**Kick-off: two sizes of servo electric linear cylinder**

We make actuators and sell them through dealers. Their customers build motion platforms and replace air cylinders where they now need controlled position. Plan for 400 of each size a year.

| | Large | Small |
|---|---|---|
| Stroke | 300 mm | 200 mm |
| Payload, lifted upright, continuous duty | 65 kg | 33 kg |
| Speed | 500 mm/s | 500 mm/s |
| Peak push and pull | 3,000 N | 1,540 N |
| Length retracted, at most | 650 mm | 650 mm |
| Width x height, at most, without cable plugs | 85 x 215 mm | 65 x 95 mm |
| Mass, at most | 11 kg | 4.5 kg |
| Front face | ISO 15552 size 63: four M8 threads on a 56.5 mm square, boss 45 d11 | four M6 threads on a 42 mm square, boss 36 d11 |
| Rod end takes a male thread | M16 x 1.5 | M12 x 1.25 |

- Dealers stock 220 V drives and motors: 600 W, 1.91 N m for the large size; 300 W, 0.95 N m for the small. Both are rated at 3,000 rpm, with three times the torque at peak.
- The payload must stay up when power fails.
- The customer's machine takes side loads. The rod end may turn by 1 degree at most.
- Position must repeat within 0.1 mm.
- A run past either end at full speed, payload going down, must not bring metal onto metal.
- Both ends of the stroke need a signal from the dealers' drop-in switches (slot mouth 5.2 mm, width 6.5, depth 4.5).
- Halls are dry and dusty. Dealers must be able to regrease without dismantling.
- Build cost, motor included: 750 euros large, 500 small. Tooling: 5,000 euros a size.
- We are a machining and assembly shop. Our lathe takes work up to 300 mm long.

**Design reasoning**

## What the loads ask of the motors

The large rod lifts 65 kg and about 1.8 kg of its own moving parts: 66.8 x 9.81 = 655 N. The small one lifts 33.9 kg, or 333 N. Duty is continuous, so rated torque must carry this. Peak torque is for acceleration and stopping.

At 3,000 rpm, 500 mm/s needs 10 mm of travel per turn.

| Drive, large size | Result | Verdict |
|---|---|---|
| Ball screw, lead 5 | 250 mm/s at 3,000 rpm | too slow |
| Ball screw, lead 20 | 453 N rated | cannot lift 655 N |
| Sliding screw, lead 10, about 40 % efficient | 403 N rated | cannot lift 655 N |
| Ball screw, lead 10 | 906 N rated | chosen |

The rated thrust is (1.91 x 0.97 for the belt - 0.25 N m drag) x 0.9 x 2 pi / 0.01 m = 906 N. The small one gives (0.95 - 0.12) x 0.9 x 2 pi / 0.01 = 469 N. Lifting takes 72 and 71 % of these. At three times the torque the same sums give 3,002 and 1,544 N, before the anti-rotation blocks' friction.

## Where each motor goes

| Layout | Large | Small |
|---|---|---|
| Motor in line | over 56 + 458 + 196 = 710 mm long, before any coupling: too long | 577 mm long, 82 mm high: fits |
| Motor above the barrel | 569 mm long, 192 mm high with the motor raised: fits | at least 138 mm high: too high |
| Motor beside the barrel | about 150 mm wide: too wide | too wide |

So the large cylinder is folded with a belt, and the small one is inline with a coupling. Barrel, caps, piston and rod follow one pattern in two sizes.

## Screw, rod and thrust path

The screws are 20 x 10 and 12 x 10, bought rolled with machined ends to hold the cost, with preloaded nuts for the repeatability. The nut is screwed to a piston, and the piston to a hollow rod that slides over the screw. The 20 mm screw runs in a 24 mm bore, and a 4 mm wall makes the rod 32 mm. The small rod is 25 mm with a 17 mm bore.

In pull, the piston's weakest section is the thread relief on its tail, 24.75 mm outside and 21 mm inside: 3,002 N / 135 mm² = 22 MPa. The small one sees 17 MPa. Aluminium 6061-T6 endures about 95 MPa, so it carries both, even with a threefold notch. The small screw's steel journal, 6.6 mm at its neck, sees 45 MPa and 50 MPa of torsion before preload; notch and fatigue are still to be worked out.

A pair of angular contact bearings in the rear block takes thrust both ways. A retainer clamps the outer rings; a locknut and spacer clamp the inner rings.

An acetal ring on the screw's tip has 0.2 mm of play a side in the rod, so it touches before steel can.

## Keeping the rod from turning

An outside guide would add width and cost, and the machine already takes side loads. Two acetal blocks on the piston run in grooves of the bore instead. At peak, 5.6 N m over two blocks at 32 mm radius is 88 N each, or 2.7 MPa on an 18 x 1.8 mm flank. The 0.2 mm of play in the grooves and 0.06 mm in the piston's pockets let the rod turn by 0.5 degrees in all, and by 0.7 on the small size.

## Belt and coupling

Two 24-tooth pulleys of 5 mm pitch have a radius of 19.1 mm. Peak torque makes 5.73 / 0.0191 = 300 N of belt pull. At 160 N a span the slack side keeps 10 N, so it stays taut. The 320 N on each shaft and 310 N in the belt have yet to be checked against their ratings.

The motor is screwed to a steel nut plate that slides in the motor plate. An eccentric lifts both by up to 4 mm, which saves an idler and its bearing.

The small size uses a clamped jaw coupling rated 7.5 N m, against a peak of 2.85. The maker must confirm its grip on the 6 mm shaft.

## Ends of travel and air

Past each end of the stroke lie 8 mm of free travel (small: 7), then a polyurethane ring that gives 3 mm at the front and 4 mm at the rear. The switch trips about 0.5 mm past the end. I estimate stopping distances of 7.3 and 5.5 mm at peak torque.

The large rod displaces 804 mm² x 500 mm/s = 0.4 litres of air a second. A sintered breather lets it through and keeps dust out, with a back pressure still to be measured; a wiper cleans the rod.

## Pieces and processes

The tooling money goes into one extrusion die a size. At 400 a year, everything else comes from bar, plate or tube.

| Pieces | Material | Process |
|---|---|---|
| Barrels | aluminium 6063-T6 | extruded, ends bored and tapped, anodised |
| Front caps, bearing blocks, pistons | aluminium 6061-T6 | turned or bored, and milled |
| Motor plate, coupling housing, adapter flange | aluminium 6061-T6 | milled, anodised |
| Belt cover | aluminium 6061-T6 | milled, painted |
| Rods | steel C45, bought chromed and ground | sawn, ends bored and threaded |
| Rod fittings, bearing retainers | steel C45 | turned |
| Spacers | alloy steel 42CrMo4 | turned, hardened, ground |
| Nut plate | mild steel S235 | laser-cut, tapped, plated |
| Eccentric | free-cutting steel 11SMnPb30 | turned, milled, plated |
| Stop rings | TPU | turned |
| Tip supports; anti-rotation blocks | acetal (POM) | turned; milled |

The large barrel weighs 1,975 mm² x 380 mm x 2.7 g/cm³ = 2.0 kg. In steel it would weigh 5.9 kg and break the mass limit. The large rod is 386 mm long, too long for the lathe, so the mill works its ends.

**Bought:** motors with brake and absolute encoder, screws, bearings, pulleys, belt, coupling, rod bushes, seals, guide rings, magnet rings, switches, warning signs and fasteners.

## Cables

Each motor has two angled connectors: one for three phases, earth and brake, one for encoder and thermistor. The drive stands in a cabinet. A magnet ring on the piston trips two switches in the barrel's slots, each with a short lead and an M8 plug.

## Assembly and service

1. Fit bush, wiper and stop ring to the cap; fit stop ring, bearings and retainer to the block.
2. Join piston, nut, tip support and rod. Pass the screw through the bearings and tighten the locknut over the spacer.
3. Slide the piston into the barrel from the rear, where a taper closes its guide rings. Screw on block and cap, then the rod fitting.
4. Large: fit motor plate, nut plate, eccentric, motor with its pulley, screw pulley and belt; set the tension, close the cover and screw the warning sign to its side. Small: clamp both hubs in the open, then plug the motor in.

A plug halfway along the barrel opens the way to the nut's grease nipple and to a groove that feeds the blocks. The large motor plate has four screws of its own, so it stays put when the belt cover comes off.

## Check against the brief

| Target | Verdict |
|---|---|
| Stroke 300 / 200 mm | met |
| Payload 65 / 33 kg | met, at 72 / 71 % of rated thrust |
| Speed 500 mm/s | met at 3,000 rpm |
| Peak 3,000 / 1,540 N | missed by calculation: 3,002 / 1,544 N with assumed drag, less about 18 / 12 N of friction at the blocks. Drag must fall by 0.03 / 0.015 N m or the buyer accept less; then to be tested |
| 220 V, 600 / 300 W motors | met |
| Length 650 mm | met: 569 / 577 mm |
| Width x height 85 x 215 / 65 x 95 mm | met: 75 x 192 (motor raised) and 56 x 82 mm |
| Mass 11 / 4.5 kg | met by estimate: 9.5 / 3.8 kg; to be weighed |
| Front face, rod thread | met: M8 on 56.5 / M6 on 42 mm, bosses 44.85 / 35.85 mm (in d11), M16 x 1.5 / M12 x 1.25 |
| Payload held without power | met while the drive is whole: 1.04 N m against a 3 N m brake; small 0.53 against 1.5 |
| Rod turns 1 degree at most | met at nominal sizes: 0.5 / 0.7; the extruded grooves' tolerance and wear may add 0.3 / 0.14 mm at most, to be agreed with the extruder and tested |
| Repeat within 0.1 mm | to be tested |
| Overrun without metal contact | to be tested |
| End signals | switches fit the slots; switching points to be tested |
| Dust | wiper and breather fitted; to be tested |
| Regreasing | met: the nipple faces the plug's hole at 171 / 121 mm of stroke |
| Lathe limit | met; the long rod and barrel go to the mill |
| Build cost, tooling | not costed, which must be done before release; rolled screws, a plain eccentric and one die a size serve them |

**Weak spots**
- The large brake sits on the motor, so a broken belt lets the load fall. Nobody may stand under it. A sign on the side of the belt cover says so, and calls for a catch or brake on the customer's machine wherever someone must reach under the load. The manual, not in the model yet, must say the same. This stays open until the screw gets its own brake or the buyer, whose answer isn't in, agrees to leave the catch to customers.
- The large size has only 0.2 mm of free travel left after stopping. One millisecond of drive delay uses 0.5 mm, and the stop ring must take the rest. Whether it can has to be worked out from the drive's delay; if not, the free travel must grow.

design.py (build123d, millimetres) builds the pieces and their assembly, and ends with product, the parts list, where each made piece names the folder of its shop programs. Its other words: bodies: what moves as one, the first standing still; joins: how the copies of a body hold; joints: a tree, each at 0 in the pose drawn; stops: copies that meet at the end of a range; couples: gears, screws, belts and cables; cables: drawn only; order: each copy with the way it comes from, and how far; show: about six seconds of the product at work; stands: false if it is held, hung or bolted down; mounted: what a wall, door or bench holds; yearly: how many are made in a year; spec: the ratings, loads, sizes and flows of such a product; drives: what moves each axis; tools: tool points with their payload; unit: two parts of one bought reducer or screw. Part 1 of 3:

FILE: design.py
"""Two servo electric rod cylinders of one family: frame 75 with a folded belt drive, frame 56 with an inline coupling.

Pieces are drawn with z along the cylinder, from the rod's end toward the drive, and y up; -x is the side with the grease plug.
"""

import math

from build123d import *


# Metric threads: pitch, tap drill, clearance hole, cap head's diameter, its counterbore, hexagon key
PITCH = {2: 0.4, 2.5: 0.45, 3: 0.5, 4: 0.7, 5: 0.8, 6: 1, 8: 1.25}
TAP_DRILL = {3: 2.5, 4: 3.3, 5: 4.2, 6: 5, 8: 6.8}
CLEARANCE = {2.5: 2.9, 3: 3.4, 4: 4.5, 5: 5.5, 6: 6.6, 8: 9}
HEAD = {2: 3.8, 2.5: 4.5, 3: 5.5, 4: 7, 5: 8.5, 6: 10, 8: 13}
COUNTERBORE = {3: 6, 4: 7.5, 5: 9, 6: 10.5, 8: 13.5}
KEY = {2: 1.5, 2.5: 2, 3: 2.5, 4: 3, 5: 4, 6: 5, 8: 6}
DRILL_POINT = 118  # degrees
TAP_RUN_OUT = 3  # pitches of drilled hole under a blind thread

# Both frames
EDGE = 0.5  # broken edges and lead-ins
SMALL_EDGE = 0.3
PILOT_PLAY = 0.06  # off every spigot's diameter
SPIGOT_LENGTH = 5  # of cap and block in the barrel
SEAT_DEPTH = 5.5
O_RING_CORD, O_RING_DEPTH, O_RING_WIDTH, O_RING_AT = 1.5, 1.2, 2, 2.2  # groove, from the spigot's shoulder
BORE_LEAD_IN = 1.5  # a side, at the barrel's rear end, where the piston goes in
BORE_RAMP = BORE_LEAD_IN / math.tan(math.radians(30))
LEAD = 10  # of the ball screws, right hand
FRONT_SQUASH, REAR_SQUASH = 3, 4  # the polyurethane stop rings give a third of their length before metal meets metal
FRONT_RING_SEAT, REAR_RING_SEAT = 6.5, 2.5
BARB, BARB_RAMP, BARB_LENGTH = 0.3, 0.9, 1.2  # of stop rings and plugs
UNDERCUT, UNDERCUT_WIDTH = 0.4, 1.3  # takes a stop ring's barb
RUBBER_PRESS, LIP_PRESS = 0.3, 0.4  # interference on the diameter; the lips are light, since the vented barrel holds no pressure
SEAL_SEAT, SEAL_WIDTH, SEAL_LEAD_IN = 5, 4, 1  # shaft seal in the retainer; the spacer's lead-in for it, a side, to DIN 3760
SEAL_RAMP = SEAL_LEAD_IN / math.tan(math.radians(20))
BUSH_LEAD_IN = 1  # at 20 degrees, on the bush and in its seat
BUSH_TAPER = BUSH_LEAD_IN * math.tan(math.radians(20))
ROD_UNDERSIZE = 0.04  # hollow rod is sold hard-chromed, ground and polished to f7
ROD_LEAD_IN = 0.8  # for the wiper
ROD_PITCH, ROD_PILOT, ROD_SCREW = 1.5, 6, 3  # of the rod's two inside threads; length of the piston's pilot in it; the screw that locks it there
TIP_END = 3  # of the ball screw, beyond its tip support
PISTON_BODY, PISTON_PLAY = 40, 0.8
STRIP_AT, STRIP_WIDTH, STRIP, STRIP_PLAY = (3.5, 36.5), 4, 1.55, 0.2  # guide rings in grooves to ISO 10766, from the front of the piston's body
MAGNET_AT, MAGNET_WIDTH, MAGNET_DEPTH = 31.5, 3, 2.2
SLIDER_AT, SLIDER_LENGTH, SLIDER_CORNER, SLIDER_PLAY, SLIDER_GAP = 18, 22, 2, 0.2, 0.3  # anti-rotation blocks
GREASE_WIDTH, GREASE_DEPTH = 3, 1.5  # groove round the piston: filled through the side plug's hole, it feeds both flanks of both blocks
SLIDER_SCREW, SLIDER_SCREW_LENGTH, SLIDER_SCREW_SUNK = 3, 10, 0.3
SLIDER_COUNTERSINK = 2.24 * SLIDER_SCREW + 2 * SLIDER_SCREW_SUNK  # ISO 10642
NUT_FLANGE, NUT_ANGLES = 10, (45, 90, 135, 225, 270, 315)  # ball nut with the flange of DIN 69051 form B, of the make that has its grease port in a flat
NIPPLE_THREAD, NIPPLE_LENGTH, NIPPLE_PORT = 6, 6, 7  # funnel nipple in that port
RETAINER_NOSE, RETAINER_GAP, RETAINER_PROUD = 2, 0.7, 3  # the gap outlasts the bearings' tolerance, so the screws' force stays on the outer rings
NOSE_PLAY = 0.2  # of the retainer in the bearing seat, and its chamfer: it covers the whole face of an outer ring
SLOT_MOUTH = 5.2
SLOT_WIDTH, SLOT_DEPTH, SLOT_LIP = 6.5, 4.5, 1.3  # the usual T-slot for cylinder switches (slot 8), on both frames
SWITCH_LENGTH, SWITCH_WIDTH, SWITCH_HEIGHT, SWITCH_LEAD = 29, 5, 4.2, 2.5  # drop-in limit switches; the lead has three cores
SWITCH_ARM, SWITCH_ARM_LENGTH, SWITCH_BARB, SWITCH_BARB_LENGTH = 0.7, 12, 0.4, 4  # their spring arms click in under the slot's lips
SWITCH_SCREW, SWITCH_SCREW_AT, SWITCH_SCREW_LENGTH = 2.5, 9, 3
SWITCH_OFFSET = 5  # beyond the magnet at each end of the stroke: a switch trips just past that end, and stays tripped up to the stop ring
M8_PLUG, M8_PLUG_LENGTH, M8_PLUG_AT = 10, 36, (90, 20)  # on each switch's lead; it lies so far behind the switch and beside the barrel
MOTOR_PILOT_LENGTH = 2.5
RIM_SCREW, RIM_SCREW_LENGTH = 2, 3  # one in each side of a motor's flange
STATOR_SLOTS, ROTOR_POLES = 12, 10
BRAKE_GAP = 0.15  # air gap of the closed brake; released, its disc has half of this on each side
VOLTS, RPM, PEAK, SCREW_EFFICIENCY = 220, 3000, 3, 0.9  # peak over rated torque


class Frame:
    """The sizes of one frame: the first of each pair is frame 75, the second frame 56."""

    def __init__(f, column):
        def pick(*pair):
            return pair[column]

        # Caps and barrel
        f.width, f.corner = pick(75, 56), pick(6.5, 5)
        f.cap_length = pick(39, 28)  # front cap and bearing block alike
        # Frame 75 takes the flanges and feet of ISO 15552, size 63 (boss 45 d11, M8 on 56.5); frame 56 lies between two ISO sizes and takes the maker's own
        f.boss, f.boss_length = pick(44.85, 35.85), pick(14, 10)
        f.bolt, f.bolt_square = pick(8, 6), pick(56.5, 42)
        f.sleeve_head, f.sleeve_shank, f.sleeve_socket = pick(20, 15), pick(35, 25), pick(4, 3)
        f.sleeve_sunk = 1
        f.barrel, f.barrel_corner, f.barrel_length = pick(74, 55), pick(10, 8), pick(380, 278)
        f.barrel_thread = pick(20, 16)
        f.bore, f.seat = pick(63, 45), pick(68, 49)  # the profile is ordered with its bore to H11
        f.track, f.track_floor = pick(10, 9), pick(33.5, 24)  # anti-rotation grooves in the bore
        f.slot_at = pick(18.5, 14)
        f.plug_head, f.plug_hole, f.plug_length = pick(19, 14), pick(16, 11), pick(4.5, 4)
        f.breather_at, f.breather_flats, f.breather_height = pick(29, 21), pick(9, 7), pick(5, 4)
        f.breather, f.breather_thread = pick(6, 5), pick(8, 7)

        # Rod and its guide
        f.stroke = pick(300, 200)
        f.spare = pick(8, 7)  # from each end of the stroke to its stop ring; full speed with the payload going down takes 7.3 and 5.5 to stop
        f.rod, f.rod_out = pick(32, 25), pick(37, 27)
        f.rod_bore = pick(24, 17)
        f.fitting_length, f.flats, f.flats_length = pick(19, 14), pick(27, 21), pick(9, 7)
        f.eye, f.eye_pitch, f.eye_depth = pick(16, 12), pick(1.5, 1.25), pick(20, 14)  # takes a male rod end to ISO 12240-4
        f.stub, f.stub_length = pick(26, 20), pick(26, 18)  # the fitting's thread in the rod
        f.tail, f.tail_length, f.tail_bore = pick(27, 20), pick(22, 17), pick(21, 14)  # the piston's; short, but the peak thrust shears it by only 5 MPa
        f.wiper, f.wiper_length = pick(40, 32), 5
        f.bush, f.bush_length = pick(36, 28), pick(30, 20)  # wrapped bush to ISO 3547, in an H7 seat
        f.front_ring, f.front_ring_bore = pick(56, 42), pick(47, 35)

        # Piston, ball screw and bearings
        f.nose, f.nose_length, f.vent = pick(42, 30), pick(6, 4), pick(3, 2)
        f.slider_floor = pick(27.5, 19.5)
        f.air_hole, f.air_hole_at = 3.8, pick(24.5, 17)  # through the piston
        f.screw = pick(20, 12)
        f.nut, f.nut_length, f.nut_flange, f.nut_flats = pick(36, 24), pick(48, 42), pick(58, 40), pick(44, 30)
        f.nut_circle, f.nut_screw, f.nut_screw_length = pick(47, 32), pick(6, 4), pick(20, 18)
        f.tip, f.tip_groove, f.clip, f.support_length = pick(12, 8), pick(11.5, 7.6), pick(1, 0.8), pick(10, 6)  # DIN 471
        f.support_flute = pick(6, 3)
        f.rear_ring, f.throat = pick(35, 24), pick(24, 16)  # the ring's bore is that of the wall behind it
        f.journal, f.bearing, f.bearing_width = pick(15, 8), pick(35, 22), pick(11, 7)  # 7202 B and 708 A; the journals lie under the raceways' roots of 17 and 9.9
        f.abutment = pick(29, 17.5)  # bore of the nose that clamps the outer rings
        f.spacer, f.spacer_length = pick(20, 14), pick(10, 9)
        f.shaft_seal = pick(28, 22)
        f.retainer, f.retainer_circle = pick(54, 42), pick(44, 34)
        f.retainer_screw, f.retainer_screw_length = pick(4, 3), pick(12, 10)
        f.locknut, f.locknut_width, f.locknut_screw = pick(25, 16), pick(8, 7), pick(4, 3)  # M15 x 1 and M8 x 1
        f.drive, f.drive_at, f.drive_length = pick(12, 6), pick(12.5, 11), pick(28, 11)  # from the block's rear face
        f.kit_efficiency, f.idle = pick(0.97, 1), pick(0.25, 0.12)  # of belt or coupling; N m that the preloaded nut, the bearings and the lips drag

        # Servo motor, from its flange's face rearward
        f.motor, f.motor_flat, f.motor_flute = pick(66, 50), pick(21, 15), pick(8, 7)
        f.motor_ear, f.motor_flange, f.motor_stator = pick(8, 6), pick(24, 17), pick(100, 73)
        f.motor_shield, f.motor_brake, f.motor_length = pick(110, 81), pick(153, 113), pick(196, 145)
        f.motor_square, f.rim_screw_at = pick(67.5, 55), pick(18, 13.5)
        # Servo flanges and shaft ends as in IEC 60072: pilot 60, circle 75, shaft 14 x 30 (70 class); pilot 40, circle 63, shaft 9 x 20 (55 class)
        f.motor_circle, f.motor_screw, f.motor_screw_length = pick(75, 63), pick(5, 4), pick(20, 16)
        f.tie, f.tie_at = pick(3, 2.5), pick((29, 16), (22.2, 11))
        f.power_at, f.signal_at = pick(84, 63), pick(172, 129)
        f.elbow, f.elbow_foot, f.elbow_height, f.elbow_reach = pick(22, 16.5), pick(26, 20), pick(28, 21), pick(35, 26)
        f.motor_pilot, f.shaft, f.shaft_length = pick(60, 40), pick(14, 9), pick(30, 20)
        f.motor_bore, f.rotor, f.end_turns = pick(58, 44), pick(35, 26), pick(9, 7)
        f.motor_journal, f.motor_bearing, f.motor_bearing_width = pick(15, 10), pick(32, 22), pick(9, 6)  # 6002 and 6900
        f.motor_bearing_at = pick(5, 4)
        f.brake_length, f.brake_plate = pick(20, 15), pick(4, 3)
        f.board_at = f.motor_brake + pick(10, 8)
        f.lead_hole, f.power_lead, f.thin_lead = pick(13, 10), pick(3, 2), pick(1.5, 1.2)
        f.watts, f.torque, f.brake_torque = pick(600, 300), pick(1.91, 0.95), pick(3, 1.5)  # N m

        # Stations along the cylinder, from the front cap's face, with the rod retracted
        f.barrel_end = f.cap_length + f.barrel_length
        f.block_end = f.barrel_end + f.cap_length
        f.cap_end = f.cap_length + SPIGOT_LENGTH
        f.piston_at = f.cap_end + FRONT_SQUASH + f.spare + f.stroke
        f.nut_at = f.piston_at + PISTON_BODY
        f.rear_ring_proud = f.nut_screw + REAR_SQUASH  # the heads of the nut's screws stay clear of the block
        f.well_floor = f.nut_at + NUT_FLANGE + f.spare + f.rear_ring_proud
        f.rod_length = f.rod_out + f.piston_at - f.nose_length
        f.locknut_at = f.block_end + RETAINER_PROUD
        f.bearings_end = f.locknut_at - f.spacer_length
        f.bearings_at = f.bearings_end - 2 * f.bearing_width  # the ball screw's shoulder
        f.screw_tip = f.cap_end - f.nose_length - f.tail_length - EDGE  # where the ball thread ends
        f.home_switch = f.piston_at + MAGNET_AT + SWITCH_OFFSET
        f.end_switch = f.piston_at + MAGNET_AT - f.stroke - SWITCH_OFFSET
        f.shaft_seal_at = f.locknut_at - SEAL_SEAT
        f.bush_at = f.wiper_length - f.boss_length + 2

        # Sizes and patterns that follow
        f.spigot = f.seat - PILOT_PLAY
        f.piston = f.bore - PISTON_PLAY
        f.recess = f.nose + 2  # room ahead of the piston's nose at full stroke
        f.well = f.nut_flange + 2  # takes the nut's flange and its screws at the other end
        f.register = f.tail + 0.5  # the rod's bore on the piston's pilot
        f.pocket_floor = PISTON_BODY + NUT_FLANGE - f.nut_length - 1
        f.sleeve_seat = f.sleeve_head + f.sleeve_sunk
        f.slider_height = f.track_floor - SLIDER_GAP - f.slider_floor
        f.retainer_length = f.spacer_length - RETAINER_NOSE
        f.retainer_sunk = f.retainer_screw + EDGE
        f.bolts = grid(f.bolt_square, f.bolt_square)
        f.nut_holes = polar(f.nut_circle, NUT_ANGLES)
        f.retainer_holes = polar(f.retainer_circle, (45, 135, 225, 315))
        f.motor_holes = polar(f.motor_circle, (45, 135, 225, 315))
        f.air_holes = polar(2 * f.air_hole_at, (0, 180))
        f.support = f.rod_bore - 0.4
        f.support_flutes = polar(f.support + f.support_flute / 2, (45, 135, 225, 315))
        a, b = f.tie_at
        f.ties = [(a, b), (-b, a), (-a, -b), (b, -a)]


def grid(across, up):
    return [(-across / 2, -up / 2), (across / 2, -up / 2), (across / 2, up / 2), (-across / 2, up / 2)]


def polar(circle, angles):
    return [(circle / 2 * math.cos(math.radians(a)), circle / 2 * math.sin(math.radians(a))) for a in angles]


def thread_depth(screw, length, grip):
    """Full thread to two pitches beyond the tip of a screw that passes through grip."""
    return math.ceil(length - grip + 2 * PITCH[screw])


F75, F56 = Frame(0), Frame(1)

# Folded drive, frame 75
BELT_CENTRES = 80
PLATE_THICKNESS, PLATE_TOP, PLATE_CORNER = 12, 123, F75.corner  # the top is measured from the screw's axis
PLATE_SCREW, PLATE_SCREW_LENGTH, PLATE_SCREWS = 5, 16, grid(34, 59)
PLATE_SCREW_SUNK = PLATE_SCREW + EDGE
PLATE_THREAD = thread_depth(PLATE_SCREW, PLATE_SCREW_LENGTH, PLATE_THICKNESS - PLATE_SCREW_SUNK)
MOTOR_SLOTS = [(x, y + BELT_CENTRES) for x, y in F75.motor_holes]
PLATE_RECESS, LOCKNUT_HOLE, PULLEY_HOLE = 3.5, 32, 46
TENSION_TRAVEL = 4  # the motor slides to tighten the belt
NUT_PLATE, NUT_PLATE_THICKNESS, NUT_PLATE_CORNER, NUT_PLATE_PLAY = 62, 5, 4, 0.3  # it carries the motor's four threads and slides with it
NUT_PLATE_SUNK = NUT_PLATE_THICKNESS + NUT_PLATE_PLAY
YOKE_AT, YOKE_WIDTH, YOKE_RIM = 33, 21, 4  # the tongue of the nut plate that the eccentric runs in, above the screw's axis
ECCENTRIC, ECCENTRIC_FLATS, ECCENTRIC_HEAD, ECCENTRIC_SCREW, ECCENTRIC_SCREW_LENGTH = 12, 17, 5, 5, 16
ECCENTRIC_LENGTH, THROW = NUT_PLATE_THICKNESS - EDGE, TENSION_TRAVEL / 2  # its head bears on the nut plate, and clamps it
ECCENTRIC_PIVOT = (-THROW / 2, YOKE_AT)
COVER_WIDTH, COVER_TOP, COVER_DEPTH, COVER_CORNER, COVER_BOSS, COVER_BLEND = 69, 122, 35, 6, 17, 4.5
COVER_WALL, COVER_BACK, COVER_ROOF, COVER_INNER_BOSS, COVER_FILLET = 4, 3, 112, 13, 6.5  # the roof clears the tips of the motor's upper screws
COVER_SCREW, COVER_SCREW_LENGTH, COVER_SCREW_SUNK, COVER_SCREWS = 4, 35, 6, [(-14, 117), (14, 117)]
COVER_THREAD = thread_depth(COVER_SCREW, COVER_SCREW_LENGTH, COVER_DEPTH - COVER_SCREW_SUNK)
SIGN, SIGN_THICKNESS, SIGN_CORNER, SIGN_AT = (28, 56), 0.5, 2, 76  # warning sign on the cover's side: along the cylinder and up; its middle is measured from the screw's axis
SIGN_SCREW, SIGN_SCREW_LENGTH, SIGN_SCREWS = 2.5, 4, (-24, 24)  # their heads stand out no further than the motor plate
REAR_BOLT_LENGTH = 60
BELT_PITCH, BELT_WIDTH, BELT_BACK, BELT_LAND = 5, 15, 1.17, 0.57  # HTD 5M
BELT_TOOTH = [(0.58, 1.94), (1.07, 1.61), (1.44, 0.97), (1.8, 0)]  # half a tooth: along the belt, below the land
PULLEY_TEETH, PULLEY_FLANGE, PULLEY_RIM, PULLEY_FACE, PULLEY_HUB, PULLEY_HUB_LENGTH = 24, 42, 1.5, 17, 28, 8
PULLEY_GROOVE, PULLEY_GROOVE_DEPTH, PULLEY_SCREW, PULLEY_SCREW_LENGTH = 3.2, 2.16, 4, 5
PULLEY_RADIUS = PULLEY_TEETH * BELT_PITCH / (2 * math.pi)
PULLEY_LENGTH = PULLEY_HUB_LENGTH + PULLEY_FACE + 2 * PULLEY_RIM
PULLEY_SCREW_AT = -PULLEY_FACE / 2 - PULLEY_RIM - PULLEY_HUB_LENGTH / 2
BELT_TEETH = PULLEY_TEETH + 2 * BELT_CENTRES // BELT_PITCH
BELT_AT = F75.block_end + F75.drive_at + PULLEY_RIM + PULLEY_FACE / 2
KEYS = {12: (4, 2.5, 1.8, 0.2), 14: (5, 3, 2.3, 0.3)}  # DIN 6885, shaft: width, depth in the shaft, depth in the hub, chamfer
KEY_LENGTH, SCREW_KEY_AT, MOTOR_KEY_AT = 20, 16, 15  # middles, from the screw's shoulder and the motor's face

# Inline drive, frame 56
INLINE_AT = (234, -213)  # its front face, from that of the folded cylinder
HOUSING_LENGTH, FLANGE_THICKNESS = 45, 12
ACCESS_HEAD = 10
ACCESS_HOLE, ACCESS_DEPTH = 6, 19
HOUSING_BORE, HOUSING_RECESS, HOUSING_SPIGOT = 34, 3.5, 3
HOUSING_SCREW_LENGTH, HOUSING_SCREW_SUNK = 40, 16
FLANGE_SCREW, FLANGE_SCREW_LENGTH, FLANGE_SCREWS = 4, 16, grid(45, 22)
FLANGE_SCREW_SUNK = FLANGE_SCREW + EDGE
FLANGE_THREAD = thread_depth(FLANGE_SCREW, FLANGE_SCREW_LENGTH, FLANGE_THICKNESS - FLANGE_SCREW_SUNK)
COUPLING, COUPLING_HUB, COUPLING_GAP, COUPLING_SPIDER, COUPLING_JAWS = 30, 11, 13, 10, 3
JAW_ANGLE, JAW_LEAD_IN = 90 / COUPLING_JAWS, 0.8
CLAMP_SCREW, CLAMP_SCREW_LENGTH, CLAMP_AT, CLAMP_SEAT, CLAMP_SLIT = 4, 12, 10, 4, 1
CLAMP_Z = (COUPLING_GAP + COUPLING_HUB) / 2  # from the spider's middle
ACCESS_AT = F56.drive_at + COUPLING_HUB + COUPLING_GAP / 2 + CLAMP_Z  # over the motor hub's clamp screw
FLANGE_AT = F56.block_end + HOUSING_LENGTH
COUPLING_AT = F56.block_end + F56.drive_at + COUPLING_HUB + COUPLING_GAP / 2
SHAFT_END = FLANGE_AT + FLANGE_THICKNESS - F56.shaft_length - COUPLING_AT  # the floor of the motor hub's bore, from the spider's middle

LOW = (Align.CENTER, Align.CENTER, Align.MIN)
HIGH = (Align.CENTER, Align.CENTER, Align.MAX)


def contour(*corners):
    """Points (radius, z) of a closed turned contour through corners (diameter, z) or (diameter, z, chamfer)."""
    spots = [Vector(c[0] / 2, c[1]) for c in corners]
    points = []
    for k, corner in enumerate(corners):
        if len(corner) == 2:
            points.append(spots[k])
        else:
            points += [spots[k] + (near - spots[k]).normalized() * corner[2] for near in (spots[k - 1], spots[(k + 1) % len(spots)])]
    return [(round(p.X, 4), round(p.Y, 4)) for p in points]


def sleeve(outside, bore, length, edge=SMALL_EDGE):
    """The contour of a plain ring with broken edges."""
    return contour((bore, 0, edge), (outside, 0, edge), (outside, length, edge), (bore, length, edge))


def half_section(points):
    """The sketch that a turned piece is revolved from."""
    with BuildSketch(Plane.XZ) as section:
        with BuildLine():
            Polyline(*points, close=True)
        make_face()
    return section.sketch


def annulus(outside, bore, z):
    with BuildSketch(Plane.XY.offset(z)) as ring:
        Circle(outside / 2)
        Circle(bore / 2, mode=Mode.SUBTRACT)
    return ring.sketch


def square(width, corner):
    with BuildSketch() as outline:
        RectangleRounded(width, width, corner)
    return outline.sketch


def point_length(d):
    return d / 2 / math.tan(math.radians(DRILL_POINT / 2))


def drilled_hole(d, depth):
    """What a twist drill takes out, from z = 0 downward."""
    with BuildPart() as hole:
        revolve(half_section(contour((0, 0), (d, 0), (d, -depth), (0, -depth - point_length(d)))), Axis.Z)
    return hole.part


def tapped_hole(d, depth):
    """A blind thread with the drilled hole under it, from z = 0 downward."""
    with BuildPart() as hole:
        add(drilled_hole(TAP_DRILL[d], depth + TAP_RUN_OUT * PITCH[d]))
        Cylinder(d / 2, depth, align=HIGH)
    return hole.part


def end_edges(part, z):
    """The outer edges of the flat face at z."""
    return part.faces().filter_by(Plane.XY).filter_by_position(Axis.Z, z - 0.01, z + 0.01).sort_by(SortBy.AREA)[-1].outer_wire().edges()


def on_top(y, z):
    """A place on a face that looks up; its z axis points out of the metal."""
    return Location((0, y, z), (-90, 0, 0))


def on_side(x, z):
    """A place on a face that looks to -x, or to +x where x is positive; its z axis points out of the metal."""
    return Location((x, 0, z), (0, math.copysign(90, x), 0))


def facing_front(points, z):
    """Places on a face that looks to -z."""
    return [Location((x, y, z), (180, 0, 0)) for x, y in points]


def facing_rear(points, z):
    return [Location((x, y, z)) for x, y in points]


# ---------------------------------------------------------------- Barrel, cap and bearing block


def barrel_section(f):
    """The extrusion: bore with two anti-rotation grooves, four screw ports, two switch slots on each side."""
    with BuildSketch() as section:
        RectangleRounded(f.barrel, f.barrel, f.barrel_corner)
        Circle(f.bore / 2, mode=Mode.SUBTRACT)
        RectangleRounded(f.track, 2 * f.track_floor, EDGE, mode=Mode.SUBTRACT)
        with Locations(*grid(f.barrel, 2 * f.slot_at)):
            Rectangle(2 * SLOT_LIP, SLOT_MOUTH, mode=Mode.SUBTRACT)
        with Locations(*grid(f.barrel - SLOT_LIP - SLOT_DEPTH, 2 * f.slot_at)):
            RectangleRounded(SLOT_DEPTH - SLOT_LIP, SLOT_WIDTH, EDGE, mode=Mode.SUBTRACT)
        fillet([v for v in section.vertices() if abs(v.X) > f.barrel / 2 - 0.01 and abs(v.Y) < f.slot_at + SLOT_MOUTH], EDGE)
        with Locations(*f.bolts):
            Circle(TAP_DRILL[f.bolt] / 2, mode=Mode.SUBTRACT)
    return section.sketch


def make_barrel(f):
    with BuildPart() as barrel:
        extrude(barrel_section(f), f.barrel_length)
        for face, way in ((0, 1), (f.barrel_length, -1)):  # bored seats for the spigots, with a lead-in for the O-rings
            floor = face + way * SEAT_DEPTH
            revolve(half_section(contour((0, face), (f.seat + 2 * EDGE, face), (f.seat, face + way * EDGE), (f.seat, floor), (0, floor))), Axis.Z, mode=Mode.SUBTRACT)
        with Locations((0, 0, f.barrel_length - SEAT_DEPTH)):  # closes the guide rings as the piston goes in
            Cone(f.bore / 2, f.bore / 2 + BORE_LEAD_IN, BORE_RAMP, align=HIGH, mode=Mode.SUBTRACT)
        with Locations(*facing_front(f.bolts, 0), *facing_rear(f.bolts, f.barrel_length)):
            Cylinder(f.bolt / 2, f.barrel_thread, align=HIGH, mode=Mode.SUBTRACT)
        with Locations(on_side(-f.barrel / 2, f.barrel_length / 2)):  # grease hole
            Cylinder(f.plug_hole / 2, f.barrel / 2, align=HIGH, mode=Mode.SUBTRACT)
    return barrel.part


def cap_contour(f):
    """Boss and spigot outside; inside, from the rear: stop ring, room for the piston's nose, bush, wiper."""
    face, bush_end, wiper_floor = f.cap_end, f.bush_at + f.bush_length, f.wiper_length - f.boss_length
    corners = math.ceil((f.width - 2 * f.corner) * math.sqrt(2) + 2 * f.corner)
    return contour(
        (f.wiper, -f.boss_length, SMALL_EDGE), (f.boss, -f.boss_length, EDGE), (f.boss, 0), (corners, 0), (corners, f.cap_length),
        (f.spigot, f.cap_length), (f.spigot, face, EDGE), (f.front_ring, face, SMALL_EDGE), (f.front_ring, face - FRONT_RING_SEAT),
        (f.recess, face - FRONT_RING_SEAT, SMALL_EDGE), (f.recess, bush_end + BUSH_LEAD_IN), (f.bush + 2 * BUSH_TAPER, bush_end + BUSH_LEAD_IN),
        (f.bush, bush_end), (f.bush, f.bush_at), (f.rod + 1, f.bush_at), (f.rod + 1, wiper_floor), (f.wiper, wiper_floor))


def make_front_cap(f):
    with BuildPart() as cap:
        revolve(half_section(cap_contour(f)), Axis.Z)
        extrude(square(f.width, f.corner), 2 * f.cap_length, both=True, mode=Mode.INTERSECT)
        chamfer(end_edges(cap, 0) + end_edges(cap, f.cap_length), EDGE)
        extrude(annulus(f.seat, f.seat - 2 * O_RING_DEPTH, f.cap_length + O_RING_AT), O_RING_WIDTH / 2, both=True, mode=Mode.SUBTRACT)
        with Locations(*facing_front(f.bolts, 0)):
            CounterBoreHole(CLEARANCE[f.bolt] / 2, COUNTERBORE[f.bolt] / 2, f.sleeve_seat)
        extrude(annulus(f.front_ring + 2 * UNDERCUT, f.recess, f.cap_end - FRONT_RING_SEAT), UNDERCUT_WIDTH, mode=Mode.SUBTRACT)
        with Locations(on_top(f.width / 2, f.breather_at)):  # the breather's port opens behind the bush
            Cylinder(f.breather / 2, f.breather_thread, align=HIGH, mode=Mode.SUBTRACT)
            Cylinder(TAP_DRILL[f.breather] / 2, f.width / 2, align=HIGH, mode=Mode.SUBTRACT)
    return cap.part


def block_bores(f):
    """The block's seats as (diameter, z of the floor), from the barrel's face: the nut's well and the stop ring from the front; bearings and retainer from the rear."""
    return [(f.well, f.well_floor - f.barrel_end), (f.rear_ring, f.well_floor + REAR_RING_SEAT - f.barrel_end), (f.bearing, f.bearings_at - f.barrel_end),
            (f.retainer, f.bearings_end - f.barrel_end + RETAINER_NOSE - RETAINER_GAP)]


def retainer_thread(f):
    return thread_depth(f.retainer_screw, f.retainer_screw_length, f.retainer_length - f.retainer_sunk + RETAINER_GAP)


def make_bearing_block(f):
    (well, well_floor), (ring, ring_floor), (seat, seat_floor), (pilot, pilot_floor) = block_bores(f)
    bores = contour(
        (0, -SPIGOT_LENGTH), (well + 2 * SMALL_EDGE, -SPIGOT_LENGTH), (well, SMALL_EDGE - SPIGOT_LENGTH), (well, well_floor), (ring, well_floor, SMALL_EDGE),
        (ring, ring_floor), (f.throat, ring_floor), (f.throat, seat_floor), (seat, seat_floor), (seat, pilot_floor, EDGE), (pilot, pilot_floor),
        (pilot, f.cap_length - EDGE), (pilot + 2 * EDGE, f.cap_length), (0, f.cap_length))
    with BuildPart() as block:
        extrude(square(f.width, f.corner), f.cap_length)
        Cylinder(f.spigot / 2, SPIGOT_LENGTH, align=HIGH)
        chamfer(end_edges(block, -SPIGOT_LENGTH) + end_edges(block, 0) + end_edges(block, f.cap_length), EDGE)
        extrude(annulus(f.seat, f.seat - 2 * O_RING_DEPTH, -O_RING_AT), O_RING_WIDTH / 2, both=True, mode=Mode.SUBTRACT)
        revolve(half_section(bores), Axis.Z, mode=Mode.SUBTRACT)
        extrude(annulus(ring + 2 * UNDERCUT, f.throat, ring_floor), -UNDERCUT_WIDTH, mode=Mode.SUBTRACT)
        with Locations(*facing_rear(f.bolts, f.cap_length)):
            CounterBoreHole(CLEARANCE[f.bolt] / 2, COUNTERBORE[f.bolt] / 2, f.sleeve_seat)
        with Locations(*facing_rear(f.retainer_holes, pilot_floor)):
            add(tapped_hole(f.retainer_screw, retainer_thread(f)), mode=Mode.SUBTRACT)
        if f is F75:  # for the motor plate
            with Locations(*facing_rear(PLATE_SCREWS, f.cap_length)):
                add(tapped_hole(PLATE_SCREW, PLATE_THREAD), mode=Mode.SUBTRACT)
    return block.part


def retainer_contour(f):
    """The nose clamps the bearings' outer rings; the rim centres the drive kit; the shaft seal goes in from the rear."""
    nose, rim, floor = f.bearing - NOSE_PLAY, f.retainer - PILOT_PLAY, f.retainer_length - SEAL_SEAT
    return contour((f.abutment, -RETAINER_NOSE, SMALL_EDGE), (nose, -RETAINER_NOSE, NOSE_PLAY), (nose, 0), (rim, 0, EDGE), (rim, f.retainer_length, EDGE),
                   (f.shaft_seal, f.retainer_length, EDGE), (f.shaft_seal, floor), (f.throat, floor), (f.throat, 0), (f.abutment, 0))


def make_retainer(f):
    with BuildPart() as retainer:
        revolve(half_section(retainer_contour(f)), Axis.Z)
        with Locations(*facing_rear(f.retainer_holes, f.retainer_length)):
            CounterBoreHole(CLEARANCE[f.retainer_screw] / 2, COUNTERBORE[f.retainer_screw] / 2, f.retainer_sunk)
    return retainer.part


def barbed_ring(seat, bore, length):
    """The contour of a ring that snaps into its seat; z = 0 bears on the seat's floor."""
    body, barb = seat - PILOT_PLAY, seat + 2 * BARB
    return contour((bore, 0, SMALL_EDGE), (seat - BARB, 0), (barb, BARB_RAMP), (barb, BARB_LENGTH), (body, BARB_LENGTH), (body, length, SMALL_EDGE), (bore, length, SMALL_EDGE))


def front_ring_contour(f):
    return barbed_ring(f.front_ring, f.front_ring_bore, FRONT_RING_SEAT + FRONT_SQUASH)


def rear_ring_contour(f):
    return barbed_ring(f.rear_ring, f.throat, REAR_RING_SEAT + f.rear_ring_proud)


def spacer_contour(f, stock=0):
    """Its tapered end goes in first, from the shaft seal's back; stock is what the grinder takes off a side."""
    bore, outside, edge = f.journal + 0.02 - 2 * stock, f.spacer + 2 * stock, SMALL_EDGE + 2 * stock
    taper, end = stock * SEAL_RAMP / SEAL_LEAD_IN, f.spacer_length + stock
    return contour((bore, -stock, edge), (f.spacer - 2 * SEAL_LEAD_IN * (1 + stock / SEAL_RAMP), -stock), (outside, SEAL_RAMP + taper), (outside, end, edge), (bore, end, edge))


def make_front_stop_ring(f):
    with BuildPart() as ring:
        revolve(half_section(front_ring_contour(f)), Axis.Z)
    return ring.part


def make_rear_stop_ring(f):
    with BuildPart() as ring:
        revolve(half_section(rear_ring_contour(f)), Axis.Z)
    return ring.part


def make_spacer(f):
    with BuildPart() as spacer:
        revolve(half_section(spacer_contour(f)), Axis.Z)
    return spacer.part


# ---------------------------------------------------------------- Rod and piston


def relief(d, shoulder):
    """The groove at the end of a male thread, from a shoulder toward +z: diameter, start, width."""
    return d - 1.5 * ROD_PITCH, shoulder, 2 * ROD_PITCH


def rod_thread(length):
    """Depth of the rod's thread for a stub of that length, and of the bore that it is cut in."""
    return length + ROD_PITCH, length + 3 * ROD_PITCH


def rod_contour(f):
    """Only the ends are machined: the fitting screws into the front, the piston into the rear."""
    skin, end, front_core, rear_core = f.rod - ROD_UNDERSIZE, f.rod_length, f.stub - ROD_PITCH, f.tail - ROD_PITCH
    (thread, bored), (rear_thread, rear_bored), register = rod_thread(f.stub_length), rod_thread(f.tail_length), ROD_PILOT + EDGE
    return contour((f.stub, 0, EDGE), (skin, 0, ROD_LEAD_IN), (skin, end, SMALL_EDGE), (f.register, end, SMALL_EDGE), (f.register, end - register), (f.tail, end - register),
                   (f.tail, end - rear_thread), (rear_core, end - rear_thread), (rear_core, end - rear_bored), (f.rod_bore, end - rear_bored),
                   (f.rod_bore, bored), (front_core, bored), (front_core, thread), (f.stub, thread))


def make_rod(f):
    with BuildPart() as rod:
        revolve(half_section(rod_contour(f)), Axis.Z)
        with Locations(on_top(f.rod / 2, f.rod_length - ROD_PILOT / 2)):  # for the lock screw, which never reaches the bush
            Cylinder(ROD_SCREW / 2, f.rod / 2, align=HIGH, mode=Mode.SUBTRACT)
    return rod.part


def eye_drill(f):
    """Diameter and depth of the hole for the rod end's thread."""
    return round(f.eye - f.eye_pitch + 0.04, 1), f.eye_depth + TAP_RUN_OUT * f.eye_pitch


def fitting_contour(f):
    (core, depth), end, skin = eye_drill(f), f.fitting_length + f.stub_length, f.rod - 0.2
    return contour((f.eye, 0, EDGE), (skin, 0, 1), (skin, f.fitting_length, ROD_LEAD_IN), (f.stub, f.fitting_length), (f.stub, end, ROD_PITCH * 0.8), (0, end),
                   (0, depth + point_length(core)), (core, depth), (core, f.eye_depth), (f.eye, f.eye_depth))


def make_rod_fitting(f):
    root, start, width = relief(f.stub, f.fitting_length)
    with BuildPart() as fitting:
        revolve(half_section(fitting_contour(f)), Axis.Z)
        extrude(annulus(f.rod, root, start), width, mode=Mode.SUBTRACT)
        with Locations((f.flats, 0), (-f.flats, 0)):  # spanner flats
            Box(f.flats, f.rod, f.flats_length, align=LOW, mode=Mode.SUBTRACT)
    return fitting.part


def piston_contour(f):
    """The rod screws onto the tail, is centred by the pilot and bears on the nose; the pocket centres the ball nut."""
    nose, pilot = -f.nose_length, f.register - 0.04
    end, step = nose - f.tail_length, nose - ROD_PILOT
    return contour((f.tail_bore, end, SMALL_EDGE), (f.tail, end, ROD_PITCH * 0.8), (f.tail, step), (pilot, step + ROD_LEAD_IN), (pilot, nose), (f.nose, nose, EDGE), (f.nose, 0),
                   (f.piston, 0, EDGE), (f.piston, PISTON_BODY, EDGE), (f.nut, PISTON_BODY, EDGE), (f.nut, f.pocket_floor), (f.tail_bore, f.pocket_floor))


def tail_relief(f):
    return relief(f.tail, -f.nose_length - ROD_PILOT - 2 * ROD_PITCH)


def piston_grooves(f):
    """Root diameter, middle and width of the grooves for the two guide rings, the grease and the magnet."""
    return [*[(f.bore - STRIP_PLAY - 2 * STRIP, z, STRIP_WIDTH) for z in STRIP_AT], (f.piston - 2 * GREASE_DEPTH, SLIDER_AT, GREASE_WIDTH),
            (f.piston - 2 * MAGNET_DEPTH, MAGNET_AT, MAGNET_WIDTH)]


def nut_thread(f):
    return thread_depth(f.nut_screw, f.nut_screw_length, NUT_FLANGE)


def slider_outline(f, play=0):
    with BuildSketch() as outline:
        RectangleRounded(f.track - SLIDER_PLAY + play, SLIDER_LENGTH + play, SLIDER_CORNER + play / 2)
    return outline.sketch


def make_piston(f):
    neck, start, width = tail_relief(f)
    with BuildPart() as piston:
        revolve(half_section(piston_contour(f)), Axis.Z)
        extrude(annulus(f.rod, neck, start), width, mode=Mode.SUBTRACT)
        for root, z, width in piston_grooves(f):
            extrude(annulus(f.bore, root, z), width / 2, both=True, mode=Mode.SUBTRACT)
        with Locations(*facing_rear(f.nut_holes, PISTON_BODY)):
            add(tapped_hole(f.nut_screw, nut_thread(f)), mode=Mode.SUBTRACT)
        with Locations(*facing_rear(f.air_holes, PISTON_BODY)):
            Hole(f.air_hole / 2, PISTON_BODY)
        for turn in (0, 180):  # pockets for the anti-rotation blocks
            floor = Rot(0, 0, turn) * on_top(f.slider_floor, SLIDER_AT)
            extrude(floor * slider_outline(f, PILOT_PLAY), f.slider_height, mode=Mode.SUBTRACT)
            with Locations(floor):
                Cylinder(SLIDER_SCREW / 2, f.slider_floor, align=HIGH, mode=Mode.SUBTRACT)
        with Locations(on_top(f.nose / 2, -f.nose_length / 2)):  # vents the rod's bore
            Cylinder(f.vent / 2, f.nose / 2, align=HIGH, mode=Mode.SUBTRACT)
    return piston.part


def make_slider(f):
    with BuildPart() as slider:
        extrude(slider_outline(f), f.slider_height)
        chamfer(end_edges(slider, f.slider_height), SMALL_EDGE)
        with Locations((0, 0, f.slider_height)):
            CounterSinkHole(CLEARANCE[SLIDER_SCREW] / 2, SLIDER_COUNTERSINK / 2, counter_sink_angle=90)
    return slider.part


def support_contour(f):
    bore = f.tip + 0.1
    return contour((bore, 0, EDGE), (f.support, 0, ROD_LEAD_IN), (f.support, f.support_length, EDGE), (bore, f.support_length, EDGE))


def make_tip_support(f):
    with BuildPart() as support:
        revolve(half_section(support_contour(f)), Axis.Z)
        with Locations(*f.support_flutes):  # air passes here
            Cylinder(f.support_flute / 2, f.support_length, align=LOW, mode=Mode.SUBTRACT)
    return support.part


# ---------------------------------------------------------------- Folded drive


def plate_outline():
    with BuildSketch() as outline:
        with Locations((0, -F75.width / 2)):
            RectangleRounded(F75.width, PLATE_TOP + F75.width / 2, PLATE_CORNER, align=(Align.CENTER, Align.MIN))
    return outline.sketch


def upright_slots(points, width, travel, z=0):
    with BuildSketch(Plane.XY.offset(z)) as slots:
        with Locations(*points):
            SlotCenterToCenter(travel, width, rotation=90)
    return slots.sketch


def nut_plate_outline(play=0, travel=0):
    """A square round the motor's axis, with a tongue down to the eccentric; with play and travel, its pocket."""
    foot = YOKE_AT - ECCENTRIC / 2 - YOKE_RIM - (play + travel) / 2
    with BuildSketch() as outline:
        with Locations((0, BELT_CENTRES)):
            Rectangle(NUT_PLATE + play, NUT_PLATE + play + travel)
        with Locations((0, foot)):
            Rectangle(YOKE_WIDTH + play, BELT_CENTRES - foot, align=(Align.CENTER, Align.MIN))
        fillet(outline.vertices(), NUT_PLATE_CORNER)
    return outline.sketch


def yoke_slot():
    with BuildSketch() as slot:
        with Locations((0, YOKE_AT)):
            SlotCenterToCenter(THROW, ECCENTRIC + NUT_PLATE_PLAY)
    return slot.sketch


def make_motor_plate():
    f = F75
    with BuildPart() as plate:
        extrude(plate_outline(), PLATE_THICKNESS)
        Cylinder(f.retainer / 2, PLATE_RECESS, align=LOW, mode=Mode.SUBTRACT)
        extrude(upright_slots([(0, BELT_CENTRES)], f.motor_pilot + 0.1, TENSION_TRAVEL), PLATE_RECESS, mode=Mode.SUBTRACT)
        chamfer(plate.faces().sort_by(Axis.Z)[0].edges() + end_edges(plate, PLATE_THICKNESS), EDGE)
        Cylinder(LOCKNUT_HOLE / 2, PLATE_THICKNESS, align=LOW, mode=Mode.SUBTRACT)
        extrude(upright_slots([(0, BELT_CENTRES)], PULLEY_HOLE, TENSION_TRAVEL), PLATE_THICKNESS, mode=Mode.SUBTRACT)
        extrude(upright_slots(MOTOR_SLOTS, CLEARANCE[f.motor_screw], TENSION_TRAVEL), PLATE_THICKNESS, mode=Mode.SUBTRACT)
        extrude(Pos(0, 0, PLATE_THICKNESS) * nut_plate_outline(NUT_PLATE_PLAY, TENSION_TRAVEL), -NUT_PLATE_SUNK, mode=Mode.SUBTRACT)
        with Locations(ECCENTRIC_PIVOT):
            Cylinder(ECCENTRIC_SCREW / 2, PLATE_THICKNESS, align=LOW, mode=Mode.SUBTRACT)
        with Locations(*facing_rear(f.bolts, PLATE_THICKNESS)):
            Hole(CLEARANCE[f.bolt] / 2)
        with Locations(*facing_rear(PLATE_SCREWS, PLATE_THICKNESS)):
            CounterBoreHole(CLEARANCE[PLATE_SCREW] / 2, COUNTERBORE[PLATE_SCREW] / 2, PLATE_SCREW_SUNK)
        with Locations(*facing_rear(COVER_SCREWS, PLATE_THICKNESS)):
            add(tapped_hole(COVER_SCREW, COVER_THREAD), mode=Mode.SUBTRACT)
    return plate.part


def make_nut_plate():
    """The motor screws to it through the plate's slots; the eccentric lifts both, and keeps them up."""
    with BuildPart() as plate:
        extrude(nut_plate_outline(), NUT_PLATE_THICKNESS)
        extrude(yoke_slot(), NUT_PLATE_THICKNESS, mode=Mode.SUBTRACT)
        with Locations((0, BELT_CENTRES)):
            Hole(PULLEY_HOLE / 2)
        with Locations(*MOTOR_SLOTS):
            Hole(F75.motor_screw / 2)
    return plate.part


def eccentric_head():
    with BuildSketch() as outline:
        RegularPolygon(ECCENTRIC_FLATS / 2, 6, major_radius=False)
        fillet(outline.vertices(), 1)
    return outline.sketch


def make_eccentric():
    """A spanner turns it about its screw, which then locks it; z = 0 is the underside of its head."""
    with BuildPart() as eccentric:
        extrude(eccentric_head(), ECCENTRIC_HEAD)
        Cylinder(ECCENTRIC / 2, ECCENTRIC_LENGTH, align=HIGH)
        chamfer(end_edges(eccentric, -ECCENTRIC_LENGTH) + end_edges(eccentric, ECCENTRIC_HEAD), SMALL_EDGE)
        with Locations((-THROW, 0)):
            Hole(CLEARANCE[ECCENTRIC_SCREW] / 2)
    return eccentric.part


def cover_outline():
    """The box with the four bosses that carry the rear bolts."""
    with BuildSketch() as outline:
        with Locations((0, -COVER_WIDTH / 2)):
            RectangleRounded(COVER_WIDTH, COVER_TOP + COVER_WIDTH / 2, COVER_CORNER, align=(Align.CENTER, Align.MIN))
        with Locations(*F75.bolts):
            Circle(COVER_BOSS / 2)
        feet = [v for v in outline.vertices() if any(abs(math.dist((v.X, v.Y), b) - COVER_BOSS / 2) < 0.01 for b in F75.bolts)]
        fillet([v for v in feet if abs(max(abs(v.X), -v.Y) - COVER_WIDTH / 2) < 0.01], COVER_BLEND)
    return outline.sketch


def cover_pocket():
    """The room for pulleys and belt; its walls swell inward round the rear bolts."""
    side, bolt = COVER_WIDTH / 2 - COVER_WALL, F75.bolt_square / 2
    waist = bolt - COVER_INNER_BOSS / 2
    foot = COVER_INNER_BOSS / 2 + side - waist
    half = [(bolt - foot, -side), (side, foot - bolt), (side, bolt - foot), (waist, waist), (waist, 2 * bolt - waist), (side, bolt + foot), (side, COVER_ROOF)]
    with BuildSketch() as pocket:
        Polygon(*half, *[(-x, y) for x, y in half[::-1]], align=None)
        fillet(pocket.vertices(), COVER_FILLET)
    return pocket.sketch


def sign_at(y=0, rise=0):
    """A place on the cover's side, so far above the warning sign's middle and so far out; its z axis points out of the metal."""
    return Pos(0, SIGN_AT + y) * on_side(-COVER_WIDTH / 2 - rise, COVER_DEPTH / 2)


def make_belt_cover():
    with BuildPart() as cover:
        extrude(cover_outline(), COVER_DEPTH)
        chamfer(end_edges(cover, COVER_DEPTH), EDGE)
        extrude(cover_pocket(), COVER_DEPTH - COVER_BACK, mode=Mode.SUBTRACT)
        with Locations(*facing_rear(F75.bolts, COVER_DEPTH)):
            Hole(CLEARANCE[F75.bolt] / 2)
        with Locations(*facing_rear(COVER_SCREWS, COVER_DEPTH)):
            CounterBoreHole(CLEARANCE[COVER_SCREW] / 2, COUNTERBORE[COVER_SCREW] / 2, COVER_SCREW_SUNK)
        with Locations(*[sign_at(y) for y in SIGN_SCREWS]):
            Cylinder(SIGN_SCREW / 2, 2 * COVER_WALL, align=HIGH, mode=Mode.SUBTRACT)
    return cover.part


def make_warning_sign():
    """Its lines run across the cylinder, so they are level when it stands upright."""
    with BuildPart() as sign:
        with BuildSketch():
            RectangleRounded(*SIGN, SIGN_CORNER)
            with Locations(*[(0, y) for y in SIGN_SCREWS]):
                Circle(CLEARANCE[SIGN_SCREW] / 2, mode=Mode.SUBTRACT)
        extrude(amount=SIGN_THICKNESS)
    return sign.part


# ---------------------------------------------------------------- Inline drive


def make_coupling_housing():
    f, end = F56, HOUSING_LENGTH + HOUSING_SPIGOT
    bores = contour((0, 0), (f.retainer + 2 * EDGE, 0), (f.retainer, EDGE), (f.retainer, HOUSING_RECESS), (HOUSING_BORE, HOUSING_RECESS),
                    (HOUSING_BORE, end - EDGE), (HOUSING_BORE + 2 * EDGE, end), (0, end))
    with BuildPart() as housing:
        extrude(square(f.width, f.corner), HOUSING_LENGTH)
        Cylinder((f.motor_pilot - PILOT_PLAY) / 2, end, align=LOW)
        chamfer(end_edges(housing, 0) + end_edges(housing, HOUSING_LENGTH) + end_edges(housing, end), EDGE)
        revolve(half_section(bores), Axis.Z, mode=Mode.SUBTRACT)
        with Locations(*facing_rear(f.bolts, HOUSING_LENGTH)):
            CounterBoreHole(CLEARANCE[f.bolt] / 2, COUNTERBORE[f.bolt] / 2, HOUSING_SCREW_SUNK)
        with Locations(*facing_rear(FLANGE_SCREWS, HOUSING_LENGTH)):
            add(tapped_hole(FLANGE_SCREW, FLANGE_THREAD), mode=Mode.SUBTRACT)
        with Locations(Pos(CLAMP_AT, 0) * on_top(f.width / 2, ACCESS_AT)):  # the key reaches the coupling's clamp screw through here
            Cylinder(ACCESS_HOLE / 2, ACCESS_DEPTH, align=HIGH, mode=Mode.SUBTRACT)
    return housing.part


def make_adapter_flange():
    f = F56
    with BuildPart() as flange:
        extrude(square(f.width, f.corner), FLANGE_THICKNESS)
        Cylinder(f.motor_pilot / 2, FLANGE_THICKNESS, align=LOW, mode=Mode.SUBTRACT)  # one bore centres housing and motor
        chamfer([edge for face in flange.faces().filter_by(Plane.XY) for edge in face.edges()], EDGE)
        with Locations(*facing_rear(FLANGE_SCREWS, FLANGE_THICKNESS)):
            CounterBoreHole(CLEARANCE[FLANGE_SCREW] / 2, COUNTERBORE[FLANGE_SCREW] / 2, FLANGE_SCREW_SUNK)
        with Locations(*facing_rear(f.motor_holes, FLANGE_THICKNESS)):
            Hole(f.motor_screw / 2)
    return flange.part


# ---------------------------------------------------------------- Bought: fasteners, seals and small parts


def hexagon(flats, z=0):
    with BuildSketch(Plane.XY.offset(z)) as outline:
        RegularPolygon(flats / 2, 6, major_radius=False)
    return outline.sketch


def make_cap_screw(d, length):
    """ISO 4762."""
    with BuildPart() as screw:
        revolve(half_section(contour((0, -length), (d, -length, min(0.12 * d, 0.6)), (d, 0), (HEAD[d], 0), (HEAD[d], d, 0.1 * d), (0, d))), Axis.Z)
        extrude(hexagon(KEY[d], d), -0.55 * d, mode=Mode.SUBTRACT)
    return screw.part


def make_countersunk_screw(d, length):
    """ISO 10642."""
    with BuildPart() as screw:
        revolve(half_section(contour((0, -length), (d, -length, 0.1 * d), (d, -0.62 * d), (2.24 * d, 0), (0, 0))), Axis.Z)
        extrude(hexagon(d / 2 + 0.5), -0.44 * d, mode=Mode.SUBTRACT)
    return screw.part


def make_set_screw(d, length):
    """ISO 4026."""
    with BuildPart() as screw:
        revolve(half_section(contour((0, -length), (d, -length, 0.12 * d), (d, 0), (0, 0))), Axis.Z)
        extrude(hexagon(d / 2), -0.4 * length, mode=Mode.SUBTRACT)
    return screw.part


def make_sleeve_screw(f):
    """Cover screw of profile cylinders: its long head is tapped for mountings and drive kits."""
    d, head, floor = f.bolt, HEAD[f.bolt], 2.5
    with BuildPart() as screw:
        revolve(half_section(contour((0, -f.sleeve_shank), (d, -f.sleeve_shank, 0.6), (d, 0), (head, 0), (head, f.sleeve_head, EDGE),
                                     (d, f.sleeve_head), (d, floor), (0, floor))), Axis.Z)
        extrude(hexagon(d + 0.1, f.sleeve_head), -f.sleeve_socket, mode=Mode.SUBTRACT)
    return screw.part


def make_plug(head, hole, length):
    """Push-in cap plug with two barbs."""
    barbs = [corner for z in (2 * BARB_LENGTH - length, BARB_LENGTH - length) for corner in ((hole - 0.2, z), (hole + 2 * BARB, z))]
    with BuildPart() as plug:
        revolve(half_section(contour((0, 0.8), (head, 0.8, SMALL_EDGE), (head, 0), (hole, 0), *barbs, (hole - EDGE, -length), (hole - 2.4, -length), (hole - 2.4, -0.5), (0, -0.5))), Axis.Z)
    return plug.part


def make_breather(f):
    """A brass hexagon with a round collar."""
    length, collar = f.breather, 0.8 * f.breather_flats
    with BuildPart() as breather:
        extrude(hexagon(f.breather_flats), f.breather_height / 2)
        Cylinder(collar / 2, f.breather_height, align=LOW)
        fillet(end_edges(breather, f.breather_height), f.breather_height / 4)
        Cylinder(f.breather / 2, length, align=HIGH)
        Cylinder(f.breather / 4, length, align=HIGH, mode=Mode.SUBTRACT)
        with Locations((0, 0, f.breather_height)):
            Cylinder(collar / 4, f.breather_height / 3, align=HIGH, mode=Mode.SUBTRACT)
    return breather.part


def make_grease_nipple():
    """DIN 3405 A."""
    with BuildPart() as nipple:
        extrude(hexagon(7), 3)
        Cylinder(NIPPLE_THREAD / 2, NIPPLE_LENGTH, align=HIGH)
        with Locations((0, 0, 3)):
            CounterSinkHole(0.8, 2.5, counter_sink_angle=90)
    return nipple.part


def make_o_ring(f):
    with BuildPart() as ring:
        Torus((f.seat - O_RING_DEPTH) / 2, O_RING_CORD / 2)
    return ring.part


def make_wiper(f):
    """Pressed into the boss; its lip stands out in front."""
    lip, outside, length = f.rod - LIP_PRESS, f.wiper + RUBBER_PRESS, f.wiper_length
    with BuildPart() as wiper:
        revolve(half_section(contour((lip, -1.5), (f.rod + 1.5, -1.5), (f.rod + 4, -SMALL_EDGE), (outside, -SMALL_EDGE), (outside, length, SMALL_EDGE),
                                     (f.rod + 2.5, length), (f.rod + 2.5, 2), (lip, -0.8))), Axis.Z)
    return wiper.part

def make_bush(f):
    """Steel strip lined with bronze and PTFE, rolled up; it runs dry, and takes its size from its seat. The joint lies to one side."""
    end, mouth = f.bush_length, f.bush - 2 * BUSH_TAPER
    with BuildPart() as bush:
        revolve(half_section(contour((f.rod, 0, SMALL_EDGE), (mouth, 0), (f.bush, BUSH_LEAD_IN), (f.bush, end - BUSH_LEAD_IN), (mouth, end), (f.rod, end, SMALL_EDGE))), Axis.Z)
        Box(f.bush, SMALL_EDGE, end, align=(Align.MIN, Align.CENTER, Align.MIN), mode=Mode.SUBTRACT)
    return bush.part


def make_shaft_seal(d, outside, width):
    """Rotary lip seal, open toward -z."""
    lip, shell, w = d - LIP_PRESS, outside + RUBBER_PRESS, outside - d
    with BuildPart() as seal:
        revolve(half_section(contour((shell, 0, SMALL_EDGE), (shell, width, SMALL_EDGE), (d + 0.25 * w, width), (lip, 0.35 * width), (lip, 0.25 * width), (d + 0.2 * w, 0.1 * width),
                                     (d + 0.4 * w, 0.1 * width), (d + 0.4 * w, 0.7 * width), (d + 0.75 * w, 0.7 * width), (d + 0.75 * w, 0))), Axis.Z)
    return seal.part


def make_guide_strip(f):
    """A moulded, slit guide ring: it is sprung over the piston, and closes into its groove by itself."""
    root, _, width = piston_grooves(f)[0]
    with BuildPart() as strip:
        extrude(annulus(root + 2 * STRIP, root, 0), (width - 0.1) / 2, both=True)
        with Locations((f.bore / 2, 0)):
            Box(f.bore / 2, 2, width, mode=Mode.SUBTRACT)
    return strip.part


def make_magnet_ring(f):
    """Rubber-bonded neodymium, stretched into its groove."""
    root, _, width = piston_grooves(f)[-1]
    with BuildPart() as ring:
        extrude(annulus(f.piston - 0.2, root, 0), (width - 0.1) / 2, both=True)
    return ring.part


def make_circlip(f):
    """DIN 471."""
    r, band = f.tip_groove / 2, 0.18 * f.tip
    with BuildPart() as clip:
        with BuildSketch():
            with Locations((0, 0.2 * band)):
                Circle(r + 0.8 * band)
            with Locations((-2.2, -r - 0.6), (2.2, -r - 0.6)):
                Circle(1.4)
                Circle(0.55, mode=Mode.SUBTRACT)
            Circle(r, mode=Mode.SUBTRACT)
            Rectangle(2, f.tip, align=(Align.CENTER, Align.MAX), mode=Mode.SUBTRACT)
        extrude(amount=f.clip)
    return clip.part


def key_outline(shaft):
    with BuildSketch() as outline:
        SlotOverall(KEY_LENGTH, KEYS[shaft][0])
    return outline.sketch


def keyway_floor(shaft, z):
    """The floor of a keyway on top of a shaft, with its x along the shaft."""
    return on_top(shaft / 2 - KEYS[shaft][1], z) * Rot(0, 0, 90)


def make_key(shaft):
    """DIN 6885 A."""
    with BuildPart() as key:
        extrude(key_outline(shaft), KEYS[shaft][0])
        chamfer(end_edges(key, 0) + end_edges(key, KEYS[shaft][0]), KEYS[shaft][3])
    return key.part


def make_limit_switch():
    """It drops into the slot from outside; its screw then lifts the barbs against the lips. z points out of the slot, from the barrel's side."""
    side, barb, tip = SWITCH_WIDTH / 2, SLOT_MOUTH / 2 + SWITCH_BARB, SWITCH_ARM_LENGTH / 2
    with BuildPart() as switch:
        Box(SWITCH_LENGTH, SWITCH_WIDTH, SWITCH_HEIGHT, align=HIGH)
        with GridLocations(0, SWITCH_WIDTH - 3 * SWITCH_ARM, 1, 2):
            Box(SWITCH_ARM_LENGTH, SWITCH_ARM, SWITCH_HEIGHT, align=HIGH, mode=Mode.SUBTRACT)
        with Locations((tip, side - SWITCH_ARM), (tip, SWITCH_ARM - side)):
            Box(SWITCH_ARM, 2 * SWITCH_ARM, SWITCH_HEIGHT, align=(Align.MIN, Align.CENTER, Align.MAX), mode=Mode.SUBTRACT)
        with BuildSketch(Plane.YZ.offset(tip)):
            Polygon((side, -SLOT_LIP), (side, -SWITCH_HEIGHT), (barb, -SLOT_LIP - EDGE), (barb, -SLOT_LIP), align=None)
            mirror(about=Plane.YZ)
        extrude(amount=-SWITCH_BARB_LENGTH)
        with Locations((SWITCH_SCREW_AT, 0)):
            Hole(SWITCH_SCREW / 2)
    return switch.part


def make_switch_plug():
    """M8 plug, A-coded, to IEC 61076-2-104, moulded onto the switch's lead, which enters at z = 0. The set of its three pins keys it."""
    end, thread, cup = M8_PLUG_LENGTH, 8, 7
    with BuildPart() as plug:
        revolve(half_section(contour((0, 0), (2 * SWITCH_LEAD, 0), (M8_PLUG - 3, 10), (M8_PLUG, 12), (M8_PLUG, end - cup, EDGE), (thread, end - cup),
                                     (thread, end, EDGE), (5.6, end), (5.6, end - cup), (0, end - cup))), Axis.Z)
        with Locations(*facing_rear(polar(3.4, (30, 150, 270)), end - cup)):
            Cylinder(0.5, cup - 1.5, align=LOW)
    return plug.part


# ---------------------------------------------------------------- Bought: ball screw, bearings, belt drive and coupling


def make_ball_screw(f):
    """Rolled screw with machined ends; z = 0 is the shoulder that bears on the front bearing's inner ring."""
    tip = f.screw_tip - f.bearings_at
    groove, end = tip - f.support_length - 0.2, tip - f.support_length - TIP_END
    thread, seat = f.locknut_at - f.bearings_at, f.block_end + f.drive_at - f.bearings_at
    with BuildPart() as screw:
        revolve(half_section(contour((0, end), (f.tip, end, EDGE), (f.tip, tip), (f.screw, tip, EDGE), (f.screw, 0, SMALL_EDGE), (f.journal, 0), (f.journal, seat, EDGE),
                                     (f.drive, seat), (f.drive, seat + f.drive_length, EDGE), (0, seat + f.drive_length))), Axis.Z)
        extrude(annulus(f.screw, f.tip_groove, groove), -f.clip - 0.1, mode=Mode.SUBTRACT)
        extrude(annulus(f.screw, f.journal - 1.4, thread - 2), 1.5, mode=Mode.SUBTRACT)  # run-out of the locknut's thread
        if f is F75:
            extrude(keyway_floor(f.drive, seat + SCREW_KEY_AT) * key_outline(f.drive), f.drive, mode=Mode.SUBTRACT)
    return screw.part


def make_ball_nut(f):
    """z = 0 is the face of the flange that bears on the piston."""
    body, front, bore, wiper = f.nut - 0.02, NUT_FLANGE - f.nut_length, f.screw + 0.1, f.screw + 4
    with BuildPart() as nut:
        revolve(half_section(contour((wiper, front), (body, front, 0.8), (body, 0), (f.nut_flange, 0), (f.nut_flange, NUT_FLANGE, EDGE), (wiper, NUT_FLANGE),
                                     (wiper, NUT_FLANGE - 3), (bore, NUT_FLANGE - 3), (bore, front + 3), (wiper, front + 3))), Axis.Z)
        Box(f.nut_flats, f.nut_flange + 1, 2 * f.nut_length, mode=Mode.INTERSECT)
        with Locations(*facing_rear(f.nut_holes, NUT_FLANGE)):
            Hole(CLEARANCE[f.nut_screw] / 2, NUT_FLANGE)
        with Locations(on_side(-f.nut_flats / 2, NUT_FLANGE / 2)):  # grease port
            Cylinder(NIPPLE_THREAD / 2, NIPPLE_PORT, align=HIGH, mode=Mode.SUBTRACT)
            Cylinder(1, f.nut_flats / 2, align=HIGH, mode=Mode.SUBTRACT)
    return nut.part


def make_nut_wiper(f):
    with BuildPart() as wiper:
        extrude(annulus(f.screw + 4, f.screw + 0.1, 0), 2.7)
    return wiper.part


def ball_track(bore, outside):
    """Radius of a bearing's ball circle, and of its balls."""
    return (bore + outside) / 4, 0.14 * (outside - bore)


def make_inner_ring(bore, outside, width):
    track, ball = ball_track(bore, outside)
    with BuildPart() as ring:
        revolve(half_section(sleeve(2 * track - 1.2 * ball, bore, width)), Axis.Z)
        with Locations((0, 0, width / 2)):
            Torus(track, ball + 0.02, mode=Mode.SUBTRACT)
    return ring.part
